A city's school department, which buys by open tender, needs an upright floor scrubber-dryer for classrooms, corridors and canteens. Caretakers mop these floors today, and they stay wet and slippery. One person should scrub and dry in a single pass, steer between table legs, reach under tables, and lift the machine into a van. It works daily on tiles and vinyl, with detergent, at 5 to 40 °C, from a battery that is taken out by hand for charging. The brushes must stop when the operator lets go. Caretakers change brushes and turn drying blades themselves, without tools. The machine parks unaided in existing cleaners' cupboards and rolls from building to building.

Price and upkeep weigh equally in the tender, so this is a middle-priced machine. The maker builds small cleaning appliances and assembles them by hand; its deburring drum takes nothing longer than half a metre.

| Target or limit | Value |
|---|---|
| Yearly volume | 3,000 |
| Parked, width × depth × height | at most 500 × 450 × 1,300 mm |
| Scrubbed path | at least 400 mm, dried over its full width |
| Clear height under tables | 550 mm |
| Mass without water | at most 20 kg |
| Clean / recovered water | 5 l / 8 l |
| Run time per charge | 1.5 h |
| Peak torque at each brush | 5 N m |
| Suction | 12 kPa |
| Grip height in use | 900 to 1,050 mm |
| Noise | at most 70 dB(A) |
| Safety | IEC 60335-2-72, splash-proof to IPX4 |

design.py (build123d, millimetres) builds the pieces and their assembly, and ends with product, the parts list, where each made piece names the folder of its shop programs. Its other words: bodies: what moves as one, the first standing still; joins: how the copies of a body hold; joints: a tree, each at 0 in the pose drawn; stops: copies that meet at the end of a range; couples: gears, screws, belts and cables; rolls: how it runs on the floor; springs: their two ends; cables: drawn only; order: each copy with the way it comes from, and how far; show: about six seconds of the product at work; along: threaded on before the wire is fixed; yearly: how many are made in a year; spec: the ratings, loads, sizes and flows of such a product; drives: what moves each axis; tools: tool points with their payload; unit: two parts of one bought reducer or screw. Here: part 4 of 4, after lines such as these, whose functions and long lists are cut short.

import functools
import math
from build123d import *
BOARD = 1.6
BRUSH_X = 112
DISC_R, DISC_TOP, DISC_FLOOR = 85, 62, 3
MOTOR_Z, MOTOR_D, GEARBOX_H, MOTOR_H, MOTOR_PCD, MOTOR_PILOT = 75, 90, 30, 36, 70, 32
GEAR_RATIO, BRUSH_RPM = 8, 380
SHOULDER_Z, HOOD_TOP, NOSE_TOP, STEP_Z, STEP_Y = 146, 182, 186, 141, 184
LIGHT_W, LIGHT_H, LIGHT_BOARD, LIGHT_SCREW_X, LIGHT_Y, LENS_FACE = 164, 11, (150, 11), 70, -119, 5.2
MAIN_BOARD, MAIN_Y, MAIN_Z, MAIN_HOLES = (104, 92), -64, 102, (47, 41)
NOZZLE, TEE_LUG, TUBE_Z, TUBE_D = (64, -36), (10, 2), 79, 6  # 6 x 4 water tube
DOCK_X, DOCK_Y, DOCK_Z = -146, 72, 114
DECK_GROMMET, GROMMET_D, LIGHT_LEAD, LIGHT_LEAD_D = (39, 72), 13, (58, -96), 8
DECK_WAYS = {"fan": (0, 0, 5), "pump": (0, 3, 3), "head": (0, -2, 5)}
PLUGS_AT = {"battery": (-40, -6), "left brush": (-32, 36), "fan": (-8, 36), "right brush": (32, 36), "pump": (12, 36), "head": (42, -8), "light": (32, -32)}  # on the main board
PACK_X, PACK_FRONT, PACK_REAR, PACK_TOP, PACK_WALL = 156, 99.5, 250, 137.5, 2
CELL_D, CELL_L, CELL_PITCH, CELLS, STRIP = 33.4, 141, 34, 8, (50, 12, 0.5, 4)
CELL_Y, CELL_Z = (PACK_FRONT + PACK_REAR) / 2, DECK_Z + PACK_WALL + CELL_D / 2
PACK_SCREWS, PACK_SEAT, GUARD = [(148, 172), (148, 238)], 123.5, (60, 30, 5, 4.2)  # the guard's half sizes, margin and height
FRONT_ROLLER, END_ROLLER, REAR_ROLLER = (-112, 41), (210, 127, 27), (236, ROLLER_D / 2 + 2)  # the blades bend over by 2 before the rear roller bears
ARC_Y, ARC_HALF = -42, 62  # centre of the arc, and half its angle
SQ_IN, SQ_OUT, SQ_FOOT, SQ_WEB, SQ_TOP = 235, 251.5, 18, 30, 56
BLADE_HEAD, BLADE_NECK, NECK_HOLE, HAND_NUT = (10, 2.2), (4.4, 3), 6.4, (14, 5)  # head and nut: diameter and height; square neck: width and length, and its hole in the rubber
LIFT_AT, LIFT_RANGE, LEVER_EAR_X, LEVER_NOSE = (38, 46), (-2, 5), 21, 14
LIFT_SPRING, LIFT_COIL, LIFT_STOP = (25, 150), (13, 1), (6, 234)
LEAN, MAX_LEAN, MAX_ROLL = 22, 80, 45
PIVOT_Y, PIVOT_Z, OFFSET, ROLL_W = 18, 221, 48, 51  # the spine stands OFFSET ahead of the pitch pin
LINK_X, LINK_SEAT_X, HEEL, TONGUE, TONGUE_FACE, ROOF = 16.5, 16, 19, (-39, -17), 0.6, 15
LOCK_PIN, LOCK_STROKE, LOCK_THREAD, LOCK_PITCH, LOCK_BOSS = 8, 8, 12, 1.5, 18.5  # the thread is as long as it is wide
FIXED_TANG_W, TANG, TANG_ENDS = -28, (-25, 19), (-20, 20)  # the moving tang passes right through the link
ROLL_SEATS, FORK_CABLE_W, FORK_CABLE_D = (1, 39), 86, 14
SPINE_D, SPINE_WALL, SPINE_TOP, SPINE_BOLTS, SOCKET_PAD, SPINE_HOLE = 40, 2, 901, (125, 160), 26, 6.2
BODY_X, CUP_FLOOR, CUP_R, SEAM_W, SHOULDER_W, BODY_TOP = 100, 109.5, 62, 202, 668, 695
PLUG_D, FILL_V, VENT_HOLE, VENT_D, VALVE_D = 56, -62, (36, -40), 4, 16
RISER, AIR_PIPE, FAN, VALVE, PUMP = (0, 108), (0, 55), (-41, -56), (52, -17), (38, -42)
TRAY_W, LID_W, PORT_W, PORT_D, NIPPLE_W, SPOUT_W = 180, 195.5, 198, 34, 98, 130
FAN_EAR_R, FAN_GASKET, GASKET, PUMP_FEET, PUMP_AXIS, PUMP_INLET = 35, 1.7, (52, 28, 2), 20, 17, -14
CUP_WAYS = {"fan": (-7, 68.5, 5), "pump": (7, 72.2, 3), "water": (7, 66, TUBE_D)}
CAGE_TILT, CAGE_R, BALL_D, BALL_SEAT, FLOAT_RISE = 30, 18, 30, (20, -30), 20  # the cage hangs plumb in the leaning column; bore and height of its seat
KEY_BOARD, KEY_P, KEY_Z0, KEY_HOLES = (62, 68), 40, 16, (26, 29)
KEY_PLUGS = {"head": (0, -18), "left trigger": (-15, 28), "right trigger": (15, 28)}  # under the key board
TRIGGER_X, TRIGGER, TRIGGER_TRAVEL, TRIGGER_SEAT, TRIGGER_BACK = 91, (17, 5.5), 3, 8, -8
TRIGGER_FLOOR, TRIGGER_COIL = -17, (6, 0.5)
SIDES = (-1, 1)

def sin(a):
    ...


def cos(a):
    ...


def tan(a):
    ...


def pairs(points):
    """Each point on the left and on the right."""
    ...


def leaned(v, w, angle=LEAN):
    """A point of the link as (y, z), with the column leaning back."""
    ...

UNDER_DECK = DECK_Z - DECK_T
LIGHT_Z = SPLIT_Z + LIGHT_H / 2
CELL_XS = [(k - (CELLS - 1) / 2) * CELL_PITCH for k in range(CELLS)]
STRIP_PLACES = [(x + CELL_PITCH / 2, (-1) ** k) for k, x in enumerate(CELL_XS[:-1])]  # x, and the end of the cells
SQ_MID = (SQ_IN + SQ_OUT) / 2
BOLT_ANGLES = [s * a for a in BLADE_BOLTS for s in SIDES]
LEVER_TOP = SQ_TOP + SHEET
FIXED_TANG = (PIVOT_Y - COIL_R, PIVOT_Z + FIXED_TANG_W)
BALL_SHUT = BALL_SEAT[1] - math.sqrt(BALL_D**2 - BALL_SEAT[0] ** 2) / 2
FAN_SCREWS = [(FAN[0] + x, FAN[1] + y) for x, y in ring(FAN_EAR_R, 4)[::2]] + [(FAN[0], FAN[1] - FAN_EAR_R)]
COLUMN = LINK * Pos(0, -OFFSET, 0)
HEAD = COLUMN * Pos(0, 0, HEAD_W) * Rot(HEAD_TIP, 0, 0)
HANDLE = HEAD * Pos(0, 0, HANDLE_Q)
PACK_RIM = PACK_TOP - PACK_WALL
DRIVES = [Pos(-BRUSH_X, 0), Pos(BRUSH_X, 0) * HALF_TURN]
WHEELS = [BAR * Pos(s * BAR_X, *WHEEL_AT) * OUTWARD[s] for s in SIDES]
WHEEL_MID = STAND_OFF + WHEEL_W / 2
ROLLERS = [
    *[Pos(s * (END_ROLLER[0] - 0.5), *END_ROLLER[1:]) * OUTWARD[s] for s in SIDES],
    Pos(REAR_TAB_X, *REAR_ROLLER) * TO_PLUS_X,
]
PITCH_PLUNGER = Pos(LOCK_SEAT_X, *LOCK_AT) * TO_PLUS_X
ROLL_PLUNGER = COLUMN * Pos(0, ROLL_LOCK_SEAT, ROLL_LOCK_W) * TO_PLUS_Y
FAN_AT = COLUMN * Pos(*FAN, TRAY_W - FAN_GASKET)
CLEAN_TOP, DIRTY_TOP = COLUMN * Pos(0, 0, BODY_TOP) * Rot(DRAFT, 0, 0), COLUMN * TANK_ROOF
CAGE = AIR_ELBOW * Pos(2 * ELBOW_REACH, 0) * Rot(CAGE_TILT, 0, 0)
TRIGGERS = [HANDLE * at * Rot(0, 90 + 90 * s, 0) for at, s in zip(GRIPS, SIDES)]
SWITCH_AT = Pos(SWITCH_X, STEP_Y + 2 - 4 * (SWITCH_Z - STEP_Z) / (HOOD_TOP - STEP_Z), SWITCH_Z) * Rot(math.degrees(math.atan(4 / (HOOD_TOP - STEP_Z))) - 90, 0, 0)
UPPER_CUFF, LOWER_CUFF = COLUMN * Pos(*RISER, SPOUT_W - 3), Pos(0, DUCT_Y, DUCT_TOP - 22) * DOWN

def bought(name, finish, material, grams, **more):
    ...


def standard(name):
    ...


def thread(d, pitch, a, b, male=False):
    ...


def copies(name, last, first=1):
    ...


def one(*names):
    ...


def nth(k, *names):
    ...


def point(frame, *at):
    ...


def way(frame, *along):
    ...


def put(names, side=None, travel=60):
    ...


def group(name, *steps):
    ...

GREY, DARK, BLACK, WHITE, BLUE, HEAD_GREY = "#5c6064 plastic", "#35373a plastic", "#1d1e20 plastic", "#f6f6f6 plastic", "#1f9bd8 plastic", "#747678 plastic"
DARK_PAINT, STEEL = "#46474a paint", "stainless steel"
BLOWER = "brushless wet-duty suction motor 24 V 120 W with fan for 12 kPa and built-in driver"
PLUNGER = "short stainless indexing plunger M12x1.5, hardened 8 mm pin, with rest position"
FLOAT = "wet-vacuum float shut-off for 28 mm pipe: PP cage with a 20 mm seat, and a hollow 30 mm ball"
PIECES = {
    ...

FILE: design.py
    "Cup grommet": bought("split rubber cable entry 25 x 15, gripping lines of 3, 5 and 6 mm", "black rubber", "rubber", 3),
    "Light grommet": bought("rubber grommet 5 x 8", "black rubber", "rubber", 0.5),
    "Pan plug": bought("rubber blanking plug for a 9 mm hole", "black rubber", "rubber", 0.5),
    "Head grommet": bought("rubber grommet 14 x 16", "black rubber", "rubber", 1),
    "Cable sleeve": bought("split rubber cable bush 14 x 38, gripping a 5 mm cable", "black rubber", "rubber", 2),
    "Water tee": bought("push-fit tee for 6 mm tube, with lug", BLACK, "plastic", 6),
    "Water nozzle": bought("push-fit swivel elbow M6 for 6 mm tube", BLACK, "plastic", 4, threads=[thread(6, 1, (0, 0, -6), (0, 0, -14), True)]),
    "Cell": bought("LiFePO4 cell 33140, 3.2 V 15.5 Ah", "#3a78c2 plastic", "steel", 268),
    "Battery guard": bought("potted battery protection board 8S LiFePO4 30 A with balancer and thermistor", "green", "FR4", 45),
    "Battery plug": bought("blind-mate blade connector 2-pole 30 A, sealed panel plug", "#e0b020 plastic", "plastic", 8),
    "Battery dock": bought("blind-mate blade connector 2-pole 30 A, funnelled socket that floats 1.5 mm each way on its foot", "#e0b020 plastic", "plastic", 12),
    "Battery knob": bought("knurled knob screw M5x52", BLACK, "steel", 11, threads=[thread(5, 0.8, (0, 0, -40), (0, 0, -52), True)]),
    "Lock screw": bought("knurled knob screw M5x12", BLACK, "steel", 5, threads=[thread(5, 0.8, (0, 0, 0), (0, 0, -12), True)]),
    "Squeegee knob": bought("flat knurled knob screw M6x12, 32 across", BLACK, "steel", 12, threads=[thread(6, 1, (0, 0, 0), (0, 0, -12), True)]),
    "Roller axle": bought("stainless shoulder screw ISO 7379 6 x 12, M5", STEEL, "stainless steel", 6, threads=[thread(5, 0.8, (0, 0, 0), (0, 0, -9.5), True)]),
    "Front axle": bought("stainless grooved clevis pin 5 x 27", STEEL, "stainless steel", 5),
    "Lever pin": bought("stainless grooved clevis pin 5 x 53", STEEL, "stainless steel", 9),
    "Hub washer": bought("stainless washer ISO 7093 M5", STEEL, "stainless steel", 1.5),
    "Hose cuff": bought("cuff of a 25 mm stretch suction hose", "#4b4b49 rubber", "rubber", 18),
    "Hose clamp": bought("stainless worm-drive hose clamp 20-32", STEEL, "stainless steel", 9),
    "Bush": bought("flanged bronze-backed PTFE plain bearing 10 x 12 x 9, 250 MPa static", "bronze", "bronze", 4),
    "Lock plunger": bought(PLUNGER, STEEL, "stainless steel", 15, threads=[thread(LOCK_THREAD, LOCK_PITCH, (0, 0, 0), (0, 0, -LOCK_THREAD), True)]),
    "Lock plunger pin": bought(PLUNGER, BLACK, "stainless steel", 17),
    "Suction fan": bought(BLOWER, BLACK, "plastic", 250, threads=[thread(3, 0.5, (x - FAN[0], v - FAN[1], FAN_GASKET), (x - FAN[0], v - FAN[1], -6)) for x, v in FAN_SCREWS]),
    "Fan impeller": bought(BLOWER, "aluminium", "aluminium", 30),
    "Fan silencer": bought("open-cell foam sleeve 60 x 43 x 22", "#333333 foam", "foam", 2),
    "Water pump": bought("diaphragm pump 24 V 5 W, 50 to 300 ml/min, with anti-drip valve", BLACK, "plastic", 75, threads=[thread(3, 0.5, (s * PUMP_FEET, 0, 0), (s * PUMP_FEET, 0, -5)) for s in SIDES]),
    "Tank valve": bought("self-closing tank valve 16 mm with strainer", "#dddddd plastic", "ABS", 8),
    "Valve ring": {"bought": "ORING 11x2"},
    "Tank vent": bought("silicone duckbill valve for a 4 mm hole", "#eeeeee rubber", "silicone", 0.2),
    "Yoke sleeve": bought("aluminium spacer 10 x 6.4 x 40", "aluminium", "aluminium", 5),
    "Riser elbow": bought("ABS elbow with non-return flap for 28 mm pipe", "#9a9c9e plastic", "ABS", 14),
    "Air filter": bought("open-cell foam filter sock 36 x 54", "#2f6fb0 foam", "foam", 1),
    "Float cage": bought(FLOAT, BLACK, "PP", 10),
    "Float": bought(FLOAT, "#f0f0e0 plastic", "PP", 3),
    "Trigger sensor": bought("potted linear Hall sensor 5 V, 30 mV/mT, read by its voltage", BLACK, "plastic", 1),
    "Trigger magnet": {"bought": "MAGNET 4x2"},
    "Bearing inner ring": {"bought": "BEARING 608"},
    "Bearing outer ring": {"bought": "BEARING 608"},
    "Lock insert": {"bought": "INSERT M5x8"},
    "Cap insert": {"bought": "INSERT M4x8"},
    "Knob insert": {"bought": "INSERT M6x10"},
    "Pin clip": standard("DIN6799 4"),
    **{name: standard("TAPPING 3.9x13") for name in ("Pan screw", "Hood screw", "Nose screw", "Bracket screw", "Cup screw", "Tray screw", "Head screw", "Battery screw")},
    **{name: standard("TAPPING 2.9x9.5") for name in ("Board screw", "Dock screw", "Tee screw", "Grip screw")},
    "Key board screw": standard("TAPPING 2.9x6.5"),
    "Light screw": standard("TAPPING 2.2x6.5"),
    # These five kinds have a locking patch on the thread
    "Cap screw": standard("ISO7380 M4x10"),
    **{name: standard("ISO7380 M5x12") for name in ("Motor screw", "Hub screw")},
    "Spine bolt": standard("ISO7380 M6x55"),
    "Bar screw": standard("ISO7380 M5x16"),

    "Yoke bolt": standard("ISO7380 M6x55"),
    "Wheel bolt": standard("ISO7380 M8x45"),
    "Blade bolt": bought("stainless cup-head bolt M4x30 with square neck", STEEL, "stainless steel", 4, threads=[thread(4, 0.7, (0, 0, -16), (0, 0, -30), True)]),
    "Tip bolt": bought("stainless cup-head bolt M4x16 with square neck", STEEL, "stainless steel", 3, threads=[thread(4, 0.7, (0, 0, -4), (0, 0, -16), True)]),
    "Handle bolt": standard("ISO7380 M5x40"),
    "Unit screw": standard("ISO7380 M3x8"),
    "Fork bolt": standard("ISO4762 M6x20"),
    "Fork washer": standard("ISO7089 M6"),
    "Pin washer": standard("ISO7089 M8"),
    "Blade nut": bought("stainless knurled nut M4, 14 across and 5 high", STEEL, "stainless steel", 5, threads=[thread(4, 0.7, (0, 0, 0), (0, 0, HAND_NUT[1]))]),
    **{name: standard("ISO7040 M5") for name in ("Roller nut", "Handle nut")},
    **{name: standard("ISO7040 M6") for name in ("Fork nut", "Yoke nut")},
    **{name: standard("ISO7040 M8") for name in ("Wheel nut", "Pin nut")},
}

X, Y, Z, NX, NY, NZ = [1, 0, 0], [0, 1, 0], [0, 0, 1], [-1, 0, 0], [0, -1, 0], [0, 0, -1]
UP, UNDER, BACK, FORE = way(COLUMN, *Z), way(COLUMN, *NZ), way(COLUMN, *Y), way(COLUMN, *NY)
HEAD_UP, HEAD_UNDER, HEAD_BACK, HEAD_FORE = way(HEAD, *Z), way(HEAD, *NZ), way(HEAD, *Y), way(HEAD, *NY)
CAGE_UP, CAGE_DOWN, LID_UP = way(CAGE, *Z), way(CAGE, *NZ), way(DIRTY_TOP, *Z)
HANDS = {1: "left", 2: "right"}
OUT, IN = {1: NX, 2: X}, {1: X, 2: NX}

BODIES = {
    "deck": one("Chassis"),
    **{f"{hand} brush": nth(k, "Gearbox shaft", "Shaft key", "Drive hub", "Hub washer", "Hub screw", "Brush disc", "Bristles", "Hub cap") + copies("Cap screw", 3 * k, 3 * k - 2) + copies("Cap insert", 3 * k, 3 * k - 2) for k, hand in HANDS.items()},
    **{f"{hand} rotor": nth(k, "Brush motor rotor") for k, hand in HANDS.items()},
    **{f"{hand} wheel": nth(k, "Wheel hub", "Tyre") + copies("Bearing outer ring", 2 * k, 2 * k - 1) for k, hand in HANDS.items()},
    **{f"{name} roller": nth(k, "Roller") for k, name in enumerate(("left", "right", "rear", "front"), 1)},
    "squeegee": [
        *one("Squeegee body", "Front blade", "Rear blade", "Rear strip", "Suction elbow", "Squeegee lever", "Hose cuff"),
        *[c for name, n in (("Front strip", 2), ("Blade bolt", 4), ("Tip bolt", 2), ("Blade nut", 6), ("Roller bracket", 2), ("Bracket screw", 4), ("Knob insert", 2), ("Squeegee knob", 2), ("Roller axle", 3), ("Roller nut", 3)) for c in copies(name, n)],
    ],
    "link": one("Link") + copies("Bush", 4),
    "column": [
        *one("Upper fork", "Roll pin", "Spine", "Cup", "Cup front", "Tank tray", "Duct lid", "Suction fan", "Fan gasket", "Fan silencer", "Water pump", "Clean tank", "Dirty tank", "Front panel", "Tank valve"),
        *one("Cable sleeve", "Cup grommet", "Valve ring", "Tank vent", "Head grommet", "Riser elbow", "Float cage", "Air filter", "Tank plug", "Lid seal", "Tank lid", "Hose clamp", "Tank lock", "Lock screw", "Head yoke", "Handle lower half", "Handle upper half", "Keypad", "Key board", "Head front", "Head rear"),
        *nth(2, "Pin nut", "Pin washer", "Lock plunger", "Hose cuff"),
        *[c for name in ("Spine bolt", "Port seal", "Tank back", "Standpipe", "Air elbow", "Yoke sleeve", "Yoke bolt", "Yoke nut", "Trigger sensor", "Trigger spring") for c in copies(name, 2)],
        *[c for name in ("Cup screw", "Handle bolt", "Handle nut", "Grip screw", "Key board screw", "Head screw") for c in copies(name, 4)],
        *copies("Tray screw", 4), *copies("Unit screw", 5),
    ],
    "impeller": one("Fan impeller"),
    "float": one("Float"),
    "pitch lock pin": nth(1, "Lock plunger pin"),
    "roll lock pin": nth(2, "Lock plunger pin"),
    **{f"{hand} trigger": nth(k, "Trigger", "Trigger magnet") for k, hand in HANDS.items()},
}

JOINS = [
    *[[f"Bristles-{k}", f"Brush disc-{k}", "press"] for k in HANDS],  # each tuft is driven in with a wire staple
    *[[f"Brush disc-{k}", f"Hub cap-{k}", "snap"] for k in HANDS],
    *[[f"Shaft key-{k}", f"Gearbox shaft-{k}", "press"] for k in HANDS],
    *[[f"Tyre-{k}", f"Wheel hub-{k}", "overmould"] for k in HANDS],
    *[[f"Bearing outer ring-{k}", f"Wheel hub-{(k + 1) // 2}", "press"] for k in range(1, 5)],
    *[[c, "Link-1", "press"] for c in copies("Bush", 4)],
    *[[f"Cap insert-{k}", f"Drive hub-{(k + 2) // 3}", "press"] for k in range(1, 7)],  # all inserts are knurled and set hot
    *[[c, "Battery lid-1", "press"] for c in copies("Lock insert", 2)],
    *[[c, "Squeegee body-1", "press"] for c in copies("Knob insert", 2)],
    *[[f"Cell strip-{k}", f"Cell-{k + n}", "weld"] for k in range(1, CELLS) for n in (0, 1)],
    ["Battery guard-1", "Battery lid-1", "glue"],
    *[[c, "Battery case-1", "glue"] for c in one("Battery lid", "Battery plug")],  # a bead of polyurethane sealant all round makes the pack watertight
    ["Main switch-1", "Hood-1", "snap"],
    *[[c, "Hood-1", "snap"] for c in one("Left grommet", "Right grommet")],
    ["Light grommet-1", "Chassis-1", "snap"],
    ["Tower flashing-1", "Hood-1", "glue"],
    *[[c, "Bottom pan-1", "snap"] for c in copies("Pan plug", 2)],
    ["Cup grommet-1", "Upper fork-1", "snap"],
    ["Suction elbow-1", "Squeegee body-1", "glue"],
    ["Hose cuff-1", "Suction elbow-1", "press"],  # pulled off by hand; the suction draws it tight
    ["Hose cuff-2", "Cup-1", "press"],
    ["Hose clamp-1", "Hose cuff-2", "clamp"],
    ["Cable sleeve-1", "Upper fork-1", "press"],
    ["Head grommet-1", "Head yoke-1", "snap"],
    ["Cup front-1", "Cup-1", "glue"],
    ["Duct lid-1", "Tank tray-1", "weld"],
    ["Port seal-1", "Cup-1", "glue"],
    ["Port seal-2", "Duct lid-1", "glue"],
    ["Fan gasket-1", "Tank tray-1", "glue"],
    ["Fan silencer-1", "Suction fan-1", "press"],
    ["Tank back-1", "Clean tank-1", "weld"],
    ["Tank back-2", "Dirty tank-1", "weld"],
    ["Front panel-1", "Clean tank-1", "glue"],
    ["Tank valve-1", "Clean tank-1", "glue"],
    *[[c, "Dirty tank-1", "glue"] for c in copies("Standpipe", 2)],
    ["Riser elbow-1", "Standpipe-1", "glue"],
    ["Air elbow-1", "Air elbow-2", "weld"],
    ["Air elbow-1", "Standpipe-2", "press"],  # elbows, cage and filter pull off, and lift out through the hatch for rinsing
    ["Float cage-1", "Air elbow-2", "press"],
    ["Air filter-1", "Float cage-1", "press"],
    ["Lid seal-1", "Dirty tank-1", "glue"],
    ["Tank lid-1", "Lid seal-1", "press"],
    ["Tank plug-1", "Clean tank-1", "snap"],
    ["Tank vent-1", "Clean tank-1", "snap"],
    *[[f"Trigger magnet-{k}", f"Trigger-{k}", "glue"] for k in HANDS],
    *[[f"Trigger sensor-{k}", "Handle lower half-1", "glue"] for k in HANDS],
]


def hinge(name, on, moves, at, axis, **more):
    return {"name": name, "type": "hinge", "on": on, "moves": moves, "at": at, "axis": axis, **more}


def slide(name, on, moves, at, axis, travel, **more):
    return {"name": name, "type": "slide", "on": on, "moves": moves, "at": at, "axis": axis, "range": [0, travel], **more}


JOINTS = [
    hinge("pitch", "deck", "link", [0, PIVOT_Y, PIVOT_Z], NX, range=[-LEAN, MAX_LEAN - LEAN], holds_by="hand", posed=True),  # the hand carries the leaning column; the spring only eases it
    hinge("sway", "link", "column", point(COLUMN, 0, OFFSET + sum(TONGUE) / 2, ROLL_W), BACK, range=[-MAX_ROLL, MAX_ROLL], holds_by="hand"),
    *[hinge(f"{hand} brush", "deck", f"{hand} brush", point(DRIVES[k - 1], 0, 0, DISC_TOP), Z) for k, hand in HANDS.items()],
    *[hinge(f"{hand} rotor", "deck", f"{hand} rotor", point(DRIVES[k - 1], 0, 0, MOTOR_Z + GEARBOX_H + 15), Z) for k, hand in HANDS.items()],
    *[hinge(f"{hand} wheel", "deck", f"{hand} wheel", point(WHEELS[k - 1], 0, 0, WHEEL_MID), X) for k, hand in HANDS.items()],
    hinge("squeegee lift", "deck", "squeegee", [0, *LIFT_AT], X, range=list(LIFT_RANGE), lifted=True),
    *[hinge(f"{name} roller", "squeegee", f"{name} roller", point(at, 0, 0, 6), X) for name, at in zip(("left", "right", "rear"), ROLLERS)],
    hinge("front roller", "deck", "front roller", [0, *FRONT_ROLLER], X),
    hinge("fan", "column", "impeller", point(FAN_AT, 0, 0, -30), UP),
    slide("float", "column", "float", point(CAGE, 0, 0, BALL_SHUT - FLOAT_RISE), CAGE_UP, FLOAT_RISE, holds_by="load"),
    # Turned off its rest, each plunger rides on the link and drops in by itself when the column is raised.
    # The pitch lock also drops in at the far stop, and holds the deck folded for transport
    slide("pitch lock", "deck", "pitch lock pin", point(PITCH_PLUNGER, 0, 0, 0), NX, LOCK_STROKE, after={"pitch": -LEAN}, holds_by=["Lock plunger pin-1", "Lock plunger-1"]),
    slide("roll lock", "column", "roll lock pin", point(ROLL_PLUNGER, 0, 0, 0), FORE, LOCK_STROKE, holds_by=["Lock plunger pin-2", "Lock plunger-2"]),
    *[slide(f"{hand} trigger", "column", f"{hand} trigger", point(TRIGGERS[k - 1], 0, -10, 0), way(TRIGGERS[k - 1], *Y), TRIGGER_TRAVEL) for k, hand in HANDS.items()],
]

STOPS = [
    *[{"joint": "pitch", "at": at, "between": one("Link", "Lower fork")} for at in (-LEAN, MAX_LEAN - LEAN)],
    *[{"joint": "sway", "at": s * MAX_ROLL, "between": one("Upper fork", "Link")} for s in SIDES],
    {"joint": "squeegee lift", "at": LIFT_RANGE[0], "between": one("Squeegee lever", "Bottom pan")},
    {"joint": "squeegee lift", "at": LIFT_RANGE[1], "between": one("Squeegee lever", "Chassis")},
    *[{"joint": "float", "at": at, "between": one("Float", "Float cage")} for at in (0, FLOAT_RISE)],
    *[{"joint": f"{hand} trigger", "at": at, "between": [f"Trigger-{k}", "Handle lower half-1"]} for k, hand in HANDS.items() for at in (0, TRIGGER_TRAVEL)],
]

SPRINGS = [
    {"copy": "Balance spring-1", "from": ["deck", [TANG_ENDS[0], *FIXED_TANG]], "to": ["link", [TANG_ENDS[1], *leaned(*TANG)]]},
    *[{"copy": f"Squeegee spring-{k}", "from": ["deck", [x, y, UNDER_DECK]], "to": ["squeegee", [x, y, LEVER_TOP]]} for k, (x, y) in enumerate(pairs([LIFT_SPRING]), 1)],
    *[{"copy": f"Trigger spring-{k}", "from": ["column", point(TRIGGERS[k - 1], 0, TRIGGER_SEAT, 0)], "to": [f"{hand} trigger", point(TRIGGERS[k - 1], 0, TRIGGER_FLOOR, 0)]} for k, hand in HANDS.items()],
]

def cable(d, finish, *corners):
    """A cable through corners (body, point), each rounded to a little over three diameters."""
    points = [Vector(*p) for _, p in corners]
    legs = [(b - a).normalized() for a, b in zip(points, points[1:])]
    through = [(corners[0][0], points[0], legs[0])]
    for (body, _), p, a, b in zip(corners[1:], points[1:], legs, legs[1:]):
        run = max(3.3 * d * tan(a.get_angle(b) / 2), d)
        through += [(body, p - a * run, a), (body, p + b * run, b)]
    through.append((corners[-1][0], points[-1], legs[-1]))
    return {"d": d, "finish": finish, "through": [[body, [round(c, 2) for c in p], [round(c, 4) for c in along]] for body, p, along in through]}


def on_deck(*points):
    return [("deck", p) for p in points]


def on_column(*points, frame=COLUMN):
    return [("column", point(frame, *p)) for p in points]


def from_plug(name, height, shift=0):
    """Straight up from one of the main board's plugs."""
    x, y = PLUGS_AT[name][0], MAIN_Y + PLUGS_AT[name][1] + shift
    return on_deck((x, y, MAIN_Z + BOARD), (x, y, height))


def through_grommet(side, name, under):
    x, y = side * DECK_GROMMET[0], DECK_GROMMET[1] + DECK_WAYS[name][1]
    return on_deck((x, y, under), (x, y, STEP_Z + 22))


def into_cup(name, top):
    x, v, _ = CUP_WAYS[name]
    return on_column((x, v, 74), (x, v, top))


def sense_lead(x, end):
    """From the top of a cell strip, along the gap between two cells, to the protection board."""
    y, near = CELL_Y + end * (CELL_L + STRIP[2]) / 2, CELL_Y + end * 8
    last = [(x, near, PACK_RIM - GUARD[3])] if abs(x) < GUARD_X else [(x, near, GUARD_Z), (math.copysign(GUARD_X, x), near, GUARD_Z)]
    return cable(1, LEAD, *on_deck((x, y, CELL_Z + STRIP[1] / 2), (x, y, 125), (x, near, 125), *last))


def to_key_plug(name, under):
    x, p = KEY_PLUGS[name][0], KEY_P + KEY_PLUGS[name][1]
    return on_column((x, p, under), (x, p, KEY_Z0 - BOARD), frame=HANDLE)


LEAD, RED_LEAD, WATER_TUBE, HOSE = "black rubber", "#b02018 rubber", "#3c3d3f plastic", "#4b4b49 rubber"
PUMP_W, CELL_END, GUARD_X, GUARD_Z = TRAY_W - PUMP_AXIS, CELL_Y - CELL_L / 2 - 1, GUARD[0] - GUARD[2], PACK_RIM - 3
POLE_X, GAP_X = CELL_XS[-1], CELL_XS[-1] - CELL_PITCH / 2
SWITCH_PINS = [point(SWITCH_AT, s * 5.5, 0, -27) for s in SIDES]

# The pack is drawn out, and charged through the same connector.
# Supply: 25.6 V, 15.5 Ah pack -> protection board -> blade connector -> main switch -> 20 A fuse on the main board; 15.5 A at full load, 24 A peak.
# 5 V, 0.2 A: converter on the main board, for both controllers, the keys, lamps and Hall sensors.
# Brush motors, 5.2 A each at the rated torque, 9 A peak: one MOSFET each on the main board, cable of 2 x 1 mm2; Hall sensors and commutation are in the motor.
# Suction motor, 4.7 A: MOSFET on the main board, cable of 2 x 0.75 mm2. Its current falls when the float shuts: that stops it, and lights the red lamp.
# Pump, 0.2 A, and headlight, 0.1 A: a 1 A fuse and a MOSFET each on the main board, lead of 2 x 0.14 mm2.
# The three motor currents are read over 5 mOhm shunts and amplifiers, 0.25 V to the ampere.
# Keys, lamps and both trigger sensors: key board, joined pin to pin to the main board by a cable of 5 x 0.14 mm2 through the spine.
# Stop: a pulled trigger holds a relay in the plus lead of brushes and pump, by a core of its own and through no controller
CABLES = [
    # In the pack: a flat braid from each end pole to the protection board, a sense lead from each strip, and two leads to the plug
    *[
        cable(2, finish, *on_deck((s * POLE_X, CELL_END, CELL_Z), (s * GAP_X, CELL_END, 129), (s * GAP_X, 140, 129), (s * GAP_X, CELL_Y, GUARD_Z), (s * GUARD_X, CELL_Y, GUARD_Z)))
        for s, finish in zip(SIDES, (LEAD, RED_LEAD))
    ],
    *[sense_lead(*place) for place in STRIP_PLACES],
    *[
        cable(4, finish, *on_deck((-GUARD_X, y, GUARD_Z), (DOCK_X, y, GUARD_Z), (DOCK_X, y - 17, z), (DOCK_X, PACK_FRONT + 12, z)))
        for finish, y, z in ((RED_LEAD, 152, 119), (LEAD, 158, 112))
    ],
    cable(4, RED_LEAD, *on_deck((DOCK_X, DOCK_Y - 1, 119), (DOCK_X, 54, 119), (DOCK_X, 54, 150), (-128, 96, 156), (SWITCH_PINS[0][0], 136, 158), SWITCH_PINS[0])),
    cable(4, RED_LEAD, *on_deck(SWITCH_PINS[1], (SWITCH_PINS[1][0], 136, 158), (-62, 100, 154), (-60, 30, 146), (-56, -20, 146)), *from_plug("battery", 146, -3.6)[::-1]),
    cable(4, LEAD, *on_deck((DOCK_X, DOCK_Y - 1, 110), (DOCK_X, 52, 110), (-62, 52, 110), (-62, -12, 110), (-62, -36, 134)), *from_plug("battery", 134, 3.6)[::-1]),
    *[cable(5, LEAD, *from_plug(f"{hand} brush", 136), *on_deck((s * 50, 0, 136), (s * (BRUSH_X - MOTOR_D / 2 + 4), 0, 136))) for s, hand in zip(SIDES, HANDS.values())],
    cable(3, LEAD, *from_plug("light", 128), *on_deck((*LIGHT_LEAD, 128), (*LIGHT_LEAD, LIGHT_Z), (LIGHT_LEAD[0], LIGHT_Y + BOARD, LIGHT_Z))),
    # Three cables and the water tube cross the joint in bows, long enough for the upright column at full sway
    cable(
        5, LEAD, *from_plug("fan", 146), *on_deck((-38, -12, 148), (-53, 22, 132), (-53, 46, 118)), *through_grommet(-1, "fan", 118), *on_deck((-32, 122, 200), (-22, 70, 240)),
        *into_cup("fan", 130), *on_column((-24, 54, 152), (FAN[0], 22, 167), (FAN[0], FAN[1] + 30, 167)),
    ),
    cable(
        3, LEAD, *from_plug("pump", 146), *on_deck((40, -12, 148), (60, 22, 130), (58, 60, 122)), *through_grommet(1, "pump", 122), *on_deck((40, 122, 200), (28, 76, 244)),
        *into_cup("pump", 134), *on_column((30, 64, 164), (48, 32, 168), (44, -2, PUMP_W), (44, PUMP[1] + 12.5, PUMP_W)),
    ),
    cable(
        5, LEAD, *from_plug("head", 128), *on_deck((56, -40, 126), (54, 16, 116), (52, 44, 114)), *through_grommet(1, "head", 114), *on_deck((30, 110, 200), (18, 72, 232)),
        *on_column((0, 76, 56), (0, 74, FORK_CABLE_W - 2), (0, 7, FORK_CABLE_W - 2), (0, 7, 175), (-8, 8, 230), (-8, 8, SPINE_TOP - 70), (0, 9, SPINE_TOP - 20)), *to_key_plug("head", -20),
    ),
    *[cable(3, LEAD, *on_column((13.5, 6.4, 0), (60, 6.4, 0), frame=at), *to_key_plug(f"{hand} trigger", 0)) for at, hand in zip(TRIGGERS, HANDS.values())],
    # Water: tank valve, pump, tee and both nozzles
    cable(TUBE_D, WATER_TUBE, *on_column((*VALVE, TRAY_W - 10), (*VALVE, 122), (PUMP[0] + PUMP_INLET, PUMP[1], 122), (PUMP[0] + PUMP_INLET, PUMP[1], PUMP_W - 20))),
    cable(
        TUBE_D, WATER_TUBE, *on_column((PUMP[0] - 6, PUMP[1] + 16, PUMP_W), (PUMP[0] - 6, -16, PUMP_W), (38, 10, PUMP_W), (26, 48, 152)), *into_cup("water", 128)[::-1],
        *on_deck((24, 58, 246), (54, 66, 204), (19, 55, 166), (19, 55, TUBE_Z), (19, 22, TUBE_Z), (0, -2, TUBE_Z), (0, NOZZLE[1] + 17, TUBE_Z)),
    ),
    *[cable(TUBE_D, WATER_TUBE, *on_deck((s * 17, NOZZLE[1], TUBE_Z), (s * (NOZZLE[0] - 14), NOZZLE[1], TUBE_Z))) for s in SIDES],
    # The stretch hose from the squeegee to the dirty tank, 1:4: 50 long closed and 200 drawn out; it spans 52 to 169 as the column moves
    {"d": 30, "finish": HOSE, "through": [["squeegee", point(LOWER_CUFF, 0, 0, -38), Z], ["column", point(UPPER_CUFF, 0, 0, -38), UP]]},
]

def wheel_steps(k):
    inner, outer = 2 * k - 1, 2 * k
    return [
        group(
            f"{HANDS[k]} wheel",
            put(f"Wheel hub-{k}"),
            put(f"Tyre-{k}", OUT[k], 30),
            put(nth(inner, "Bearing inner ring", "Bearing outer ring"), IN[k], 20),
            put(f"Bearing spacer-{k}", OUT[k], 30),
            put(nth(outer, "Bearing inner ring", "Bearing outer ring"), OUT[k], 20),
        ),
        put(f"Wheel spacer-{inner}", OUT[k], 20),
        put(f"@{HANDS[k]} wheel", OUT[k], 40),
        put(f"Wheel spacer-{outer}", OUT[k], 20),
        put(f"Wheel bolt-{k}", OUT[k]),
        put(f"Wheel nut-{k}", IN[k], 20),
    ]


def drive_steps(k):
    return [
        group(f"{HANDS[k]} drive", put(nth(k, "Gearbox", "Gearbox shaft", "Brush motor", "Brush motor rotor") + copies("Output bearing", 2 * k, 2 * k - 1)), put(f"Shaft key-{k}", IN[k], 20)),
        put(f"@{HANDS[k]} drive", Z, 90),
    ]


def brush_steps(k):
    return [group(f"{HANDS[k]} brush", put(f"Brush disc-{k}"), put(f"Bristles-{k}", NZ, 20)), put(f"@{HANDS[k]} brush", NZ, 40)]


def roller_steps(k, side, back):
    return [put(f"Roller-{k}", side, 30), put(f"Roller axle-{k}", side, 40), put(f"Roller nut-{k}", back, 15)]


def from_arc(angle, sign):
    return [round(sign * sin(angle), 6), round(sign * cos(angle), 6), 0]


ORDER = [
    put("Chassis-1"),
    put("Light grommet-1", Z, 15),
    put("Lower fork-1", Z),
    put(copies("Fork bolt", 4), Z, 30),
    put(copies("Fork washer", 4), NZ, 30),
    put(copies("Fork nut", 4), NZ, 30),
    *drive_steps(1),
    *drive_steps(2),
    put(copies("Motor screw", 8), NZ, 30),
    put(copies("Splash cover", 2), NZ, 40),
    put("Main board-1", Z),
    put(copies("Board screw", 4), Z, 30),
    put("Battery dock-1", Z),
    put(copies("Dock screw", 2), Z, 30),
    group("light", put("Light lens-1"), put("Light board-1", Y, 20), put(copies("Light screw", 2), Y, 20)),
    put("@light", NZ, 30),
    group("hood", put("Hood-1"), put("Main switch-1", way(SWITCH_AT, *Z), 30), put(one("Left grommet", "Right grommet"), Z, 15)),
    put("@hood", Z, 170),
    put(copies("Hood screw", 4), NZ, 110),
    put("Tower flashing-1", Z, 70),
    group("pan", put("Bottom pan-1"), put(copies("Water nozzle", 2) + ["Water tee-1"], Z, 30), put("Tee screw-1", Z, 20), put("Roller-4", NZ, 40), put("Front axle-1", X, 35), put("Pin clip-1", NZ, 15)),
    put("@pan", NZ),
    put(copies("Pan screw", 8), NZ, 30),
    *[group(f"{hand} hub", put(f"Drive hub-{k}"), put(copies("Cap insert", 3 * k, 3 * k - 2), NZ, 15)) for k, hand in HANDS.items()],
    put([f"@{hand} hub" for hand in HANDS.values()], NZ, 40),
    put(copies("Hub washer", 2), NZ, 20),
    put(copies("Hub screw", 2), NZ, 25),
    put(copies("Hub cap", 2), NZ),
    put(copies("Cap screw", 6), NZ),
    group(
        "squeegee",
        put("Squeegee body-1"),
        put(copies("Knob insert", 2), Z, 20),
        put("Suction elbow-1", NY, 30),
        put("Front blade-1", NZ, 70),
        put("Rear blade-1", Y, 30),
        put("Rear strip-1", Y, 30),
        put(copies("Front strip", 2), NY, 30),
        *[put(c, from_arc(a, -1), 40) for c, a in zip(copies("Blade bolt", 4) + copies("Tip bolt", 2), BOLT_ANGLES)],
        *[put(c, from_arc(a, 1), 15) for c, a in zip(copies("Blade nut", 6), BOLT_ANGLES)],
        *[group(f"{hand} roller", put(f"Roller bracket-{k}"), *roller_steps(k, OUT[k], IN[k])) for k, hand in HANDS.items()],
        *[put(f"@{hand} roller", Z) for hand in HANDS.values()],
        put(copies("Bracket screw", 4), Z, 25),
        put("Squeegee lever-1", Z, 100),
        put(copies("Squeegee knob", 2), Z, 25),
        *roller_steps(3, X, NX),
        put("Hose cuff-1", Z, 35),
    ),
    put(copies("Squeegee spring", 2), NZ, 40),
    put("@squeegee", NZ, 120),
    put("Lever pin-1", X),
    put("Pin clip-2", NZ, 15),
    *brush_steps(1),
    *brush_steps(2),
    group("wheel bar", put("Wheel bar-1"), *wheel_steps(1), *wheel_steps(2)),
    put("@wheel bar", NY),
    put(copies("Bar screw", 2), NY, 30),
    group(
        "column",
        put("Upper fork-1"),
        put("Cable sleeve-1", BACK, 80),
        group("link", put("Link-1"), put("Bush-1", NX, 15), put("Bush-2", X, 15), put("Bush-3", FORE, 15), put("Bush-4", BACK, 15)),
        put("@link", UNDER, 50),
        put("Roll pin-1", FORE),
        put("Pin washer-2", BACK, 20),
        put("Pin nut-2", BACK, 20),
        put(nth(2, "Lock plunger", "Lock plunger pin"), BACK, 20),
        put("Spine-1", UP, 90),
        put(copies("Spine bolt", 2), X, 70),
        group("cup", put("Cup-1"), put("Cup front-1", FORE, 50), put("Port seal-1", UP, 20), group("upper cuff", put("Hose cuff-2"), put("Hose clamp-1", UP, 20)), put("@upper cuff", UNDER, 40)),
        put("@cup", UP, 820),
        put(copies("Cup screw", 4), UNDER, 25),
        put("Cup grommet-1", UNDER, 15),
        group(
            "tray",
            put("Tank tray-1"),
            put("Duct lid-1", UP, 20),
            put("Port seal-2", UP, 20),
            put("Fan gasket-1", UNDER, 20),
            put(one("Suction fan", "Fan impeller"), UNDER),
            put("Fan silencer-1", UNDER, 40),
            put("Water pump-1", UNDER),
            put(copies("Unit screw", 5), UP, 30),
        ),
        put("@tray", UP, 790),
        put(copies("Tray screw", 4), UP, 90),
        group("clean tank", put("Clean tank-1"), put("Tank valve-1", UNDER, 35), put("Valve ring-1", UNDER, 10), put("Tank vent-1", UP, 15), put("Tank back-1", BACK, 40), put("Front panel-1", FORE, 20), put("Tank plug-1", UP, 20)),
        put("@clean tank", UP, 740),
        group(
            "dirty tank",
            put("Dirty tank-1"),
            put("Tank back-2", FORE, 70),
            put(copies("Standpipe", 2), UP, 520),
            put("Riser elbow-1", UP, 60),
            group("shut-off", put("Air elbow-1"), put("Air elbow-2", X, 20), put(one("Float cage", "Float"), CAGE_DOWN, 30), put("Air filter-1", CAGE_DOWN, 70)),
            put("@shut-off", UP, 110),
            put("Lid seal-1", LID_UP, 20),
            put("Tank lid-1", LID_UP, 30),
        ),
        put("@dirty tank", UP, 720),
        put("Tank lock-1", UP, 220),
        put("Lock screw-1", BACK, 25),
        put(copies("Yoke sleeve", 2), X, 50),
        group(
            "handlebar",
            put("Handle lower half-1"),
            *[group(f"{hand} trigger", put(f"Trigger-{k}"), *[put(name, way(TRIGGERS[k - 1], *Y), 30) for name in nth(k, "Trigger magnet", "Trigger spring")]) for k, hand in HANDS.items()],
            *[put(f"@{hand} trigger", HEAD_UP, 20) for hand in HANDS.values()],
            put(copies("Trigger sensor", 2), HEAD_UP, 20),
            group("console", put("Handle upper half-1"), put("Keypad-1", HEAD_UNDER, 40), put("Key board-1", HEAD_UNDER, 30), put(copies("Key board screw", 4), HEAD_UNDER, 25)),
            put("@console", HEAD_UP, 30),
            put(copies("Grip screw", 4), HEAD_UNDER, 25),
            put("Head yoke-1", HEAD_UNDER, 30),
            put("Head grommet-1", HEAD_UNDER, 60),
            put(copies("Handle bolt", 4), HEAD_UP, 55),
            put(copies("Handle nut", 4), HEAD_UNDER, 15),
        ),
        put("@handlebar", UP, 80),  # its cable, plugged in before the halves were closed, is fed down the spine; the lower plug is put on last
        put(copies("Yoke bolt", 2), X, 70),
        put(copies("Yoke nut", 2), NX, 20),
        put("Head front-1", HEAD_FORE, 70),
        put("Head rear-1", HEAD_BACK, 160),
        put(copies("Head screw", 4), HEAD_BACK, 150),
    ),
    put("@column", UP, 80),
    put("Balance spring-1", NX, 60),
    put("Pitch pin-1", NX, 80),
    put("Pin washer-1", X, 20),
    put("Pin nut-1", X, 20),
    put(nth(1, "Lock plunger", "Lock plunger pin"), X, 20),
    put("Nose cover-1", NY, 140),
    put(copies("Nose screw", 2), NZ, 45),
    put(copies("Pan plug", 2), NZ, 10),
    group(
        "battery",
        put("Battery case-1"),
        group("cells", put("Cell-1"), *[step for k in range(1, CELLS) for step in (put(f"Cell strip-{k}", Y if k % 2 else NY, 15), put(f"Cell-{k + 1}", Z, 45))]),
        put("@cells", Z, 50),
        put("Battery plug-1", Z, 40),
        group("battery lid", put("Battery lid-1"), put(copies("Lock insert", 2), Z, 15), put("Battery guard-1", NZ, 15)),
        put("@battery lid", Z, 30),
        put(copies("Battery screw", 4), NZ, 50),
    ),
    put("@battery", Y, 180),
    put(copies("Battery knob", 2), Z, 65),
]

product = {
    "name": "Upright twin-disc floor scrubber-dryer",
    "yearly": 3000,
    "pieces": PIECES,
    "bodies": BODIES,
    "joins": JOINS,
    "joints": JOINTS,
    "stops": STOPS,
    "springs": SPRINGS,
    "couples": [{"follows": f"{hand} rotor", "drive": f"{hand} brush", "ratio": GEAR_RATIO, "between": nth(k, "Brush motor rotor", "Gearbox shaft"), "unit": True} for k, hand in HANDS.items()],
    "drives": [
        *[{"joint": f"{hand} brush", "by": nth(k, "Brush motor", "Brush motor rotor"), "rated": 2.4, "peak": 5, "speed": 6 * BRUSH_RPM, "brake": False} for k, hand in HANDS.items()],
        {"joint": "fan", "by": one("Suction fan", "Fan impeller"), "rated": 0.02, "peak": 0.04, "speed": 6 * 45000, "brake": False},
    ],
    "tools": [{"on": "Clean tank-1", "at": point(COLUMN, 0, -52, 360), "payload_kg": 5}, {"on": "Dirty tank-1", "at": point(COLUMN, 0, 64, 420), "payload_kg": 8}],  # the loads are the tanks' water
    "cables": CABLES,
    "order": ORDER,
    "rolls": {"along": NY, "wheels": [["rear roller", "Roller-3"]]},  # the deck glides on its brushes, and only the squeegee rolls
    "show": [
        {"move": {"pitch": -LEAN}, "seconds": 0.7},
        {"light": True, "seconds": 0.3},
        {"move": {"pitch": 25, "left trigger": TRIGGER_TRAVEL, "right trigger": TRIGGER_TRAVEL}, "seconds": 1},
        {"move": {"roll": 150, "sway": 30, "left brush": 1080, "right brush": -1080, "fan": 3600}, "seconds": 1.2, "steady": True},
        {"move": {"roll": 350, "sway": -30, "left brush": 2520, "right brush": -2520, "fan": 7200}, "seconds": 1.6, "steady": True},
        {"move": {"roll": 500, "sway": 0, "pitch": 48, "left brush": 3600, "right brush": -3600, "fan": 10800}, "seconds": 1.2, "steady": True},
        {"move": {"pitch": 0, "left trigger": 0, "right trigger": 0, "squeegee lift": 4}, "seconds": 1},
    ],
    "spec": {
        "size": [450, None, None],
        "grams": 18000,
        "volts": 25.6,
        "watts": 265,  # the mean over one charge
        "run_hours": 1.5,
        "loads": [
            {"joint": "left brush", "newton_metres": 5},
            {"in": "Dirty tank-1", "bar": 0.12},  # the pressure is outside
        ],
        "flows": [
            {"of": "water", "bar": 0.05, "in": point(COLUMN, 0, FILL_V, BODY_TOP - 20), "out": point(COLUMN, *VALVE, TRAY_W - 9), "bore": 2},
            {"of": "air", "bar": 0.12, "in": [0, ARC_Y + SQ_MID, SQ_WEB], "out": point(LOWER_CUFF, 0, 0, -36), "bore": 10},
            {"of": "air", "bar": 0.12, "in": point(UPPER_CUFF, 0, 0, -36), "out": point(FAN_AT, 8, 0, -1.5), "open": {"float": 0}, "shut": {"float": FLOAT_RISE}, "bore": 8},
        ],
    },
}
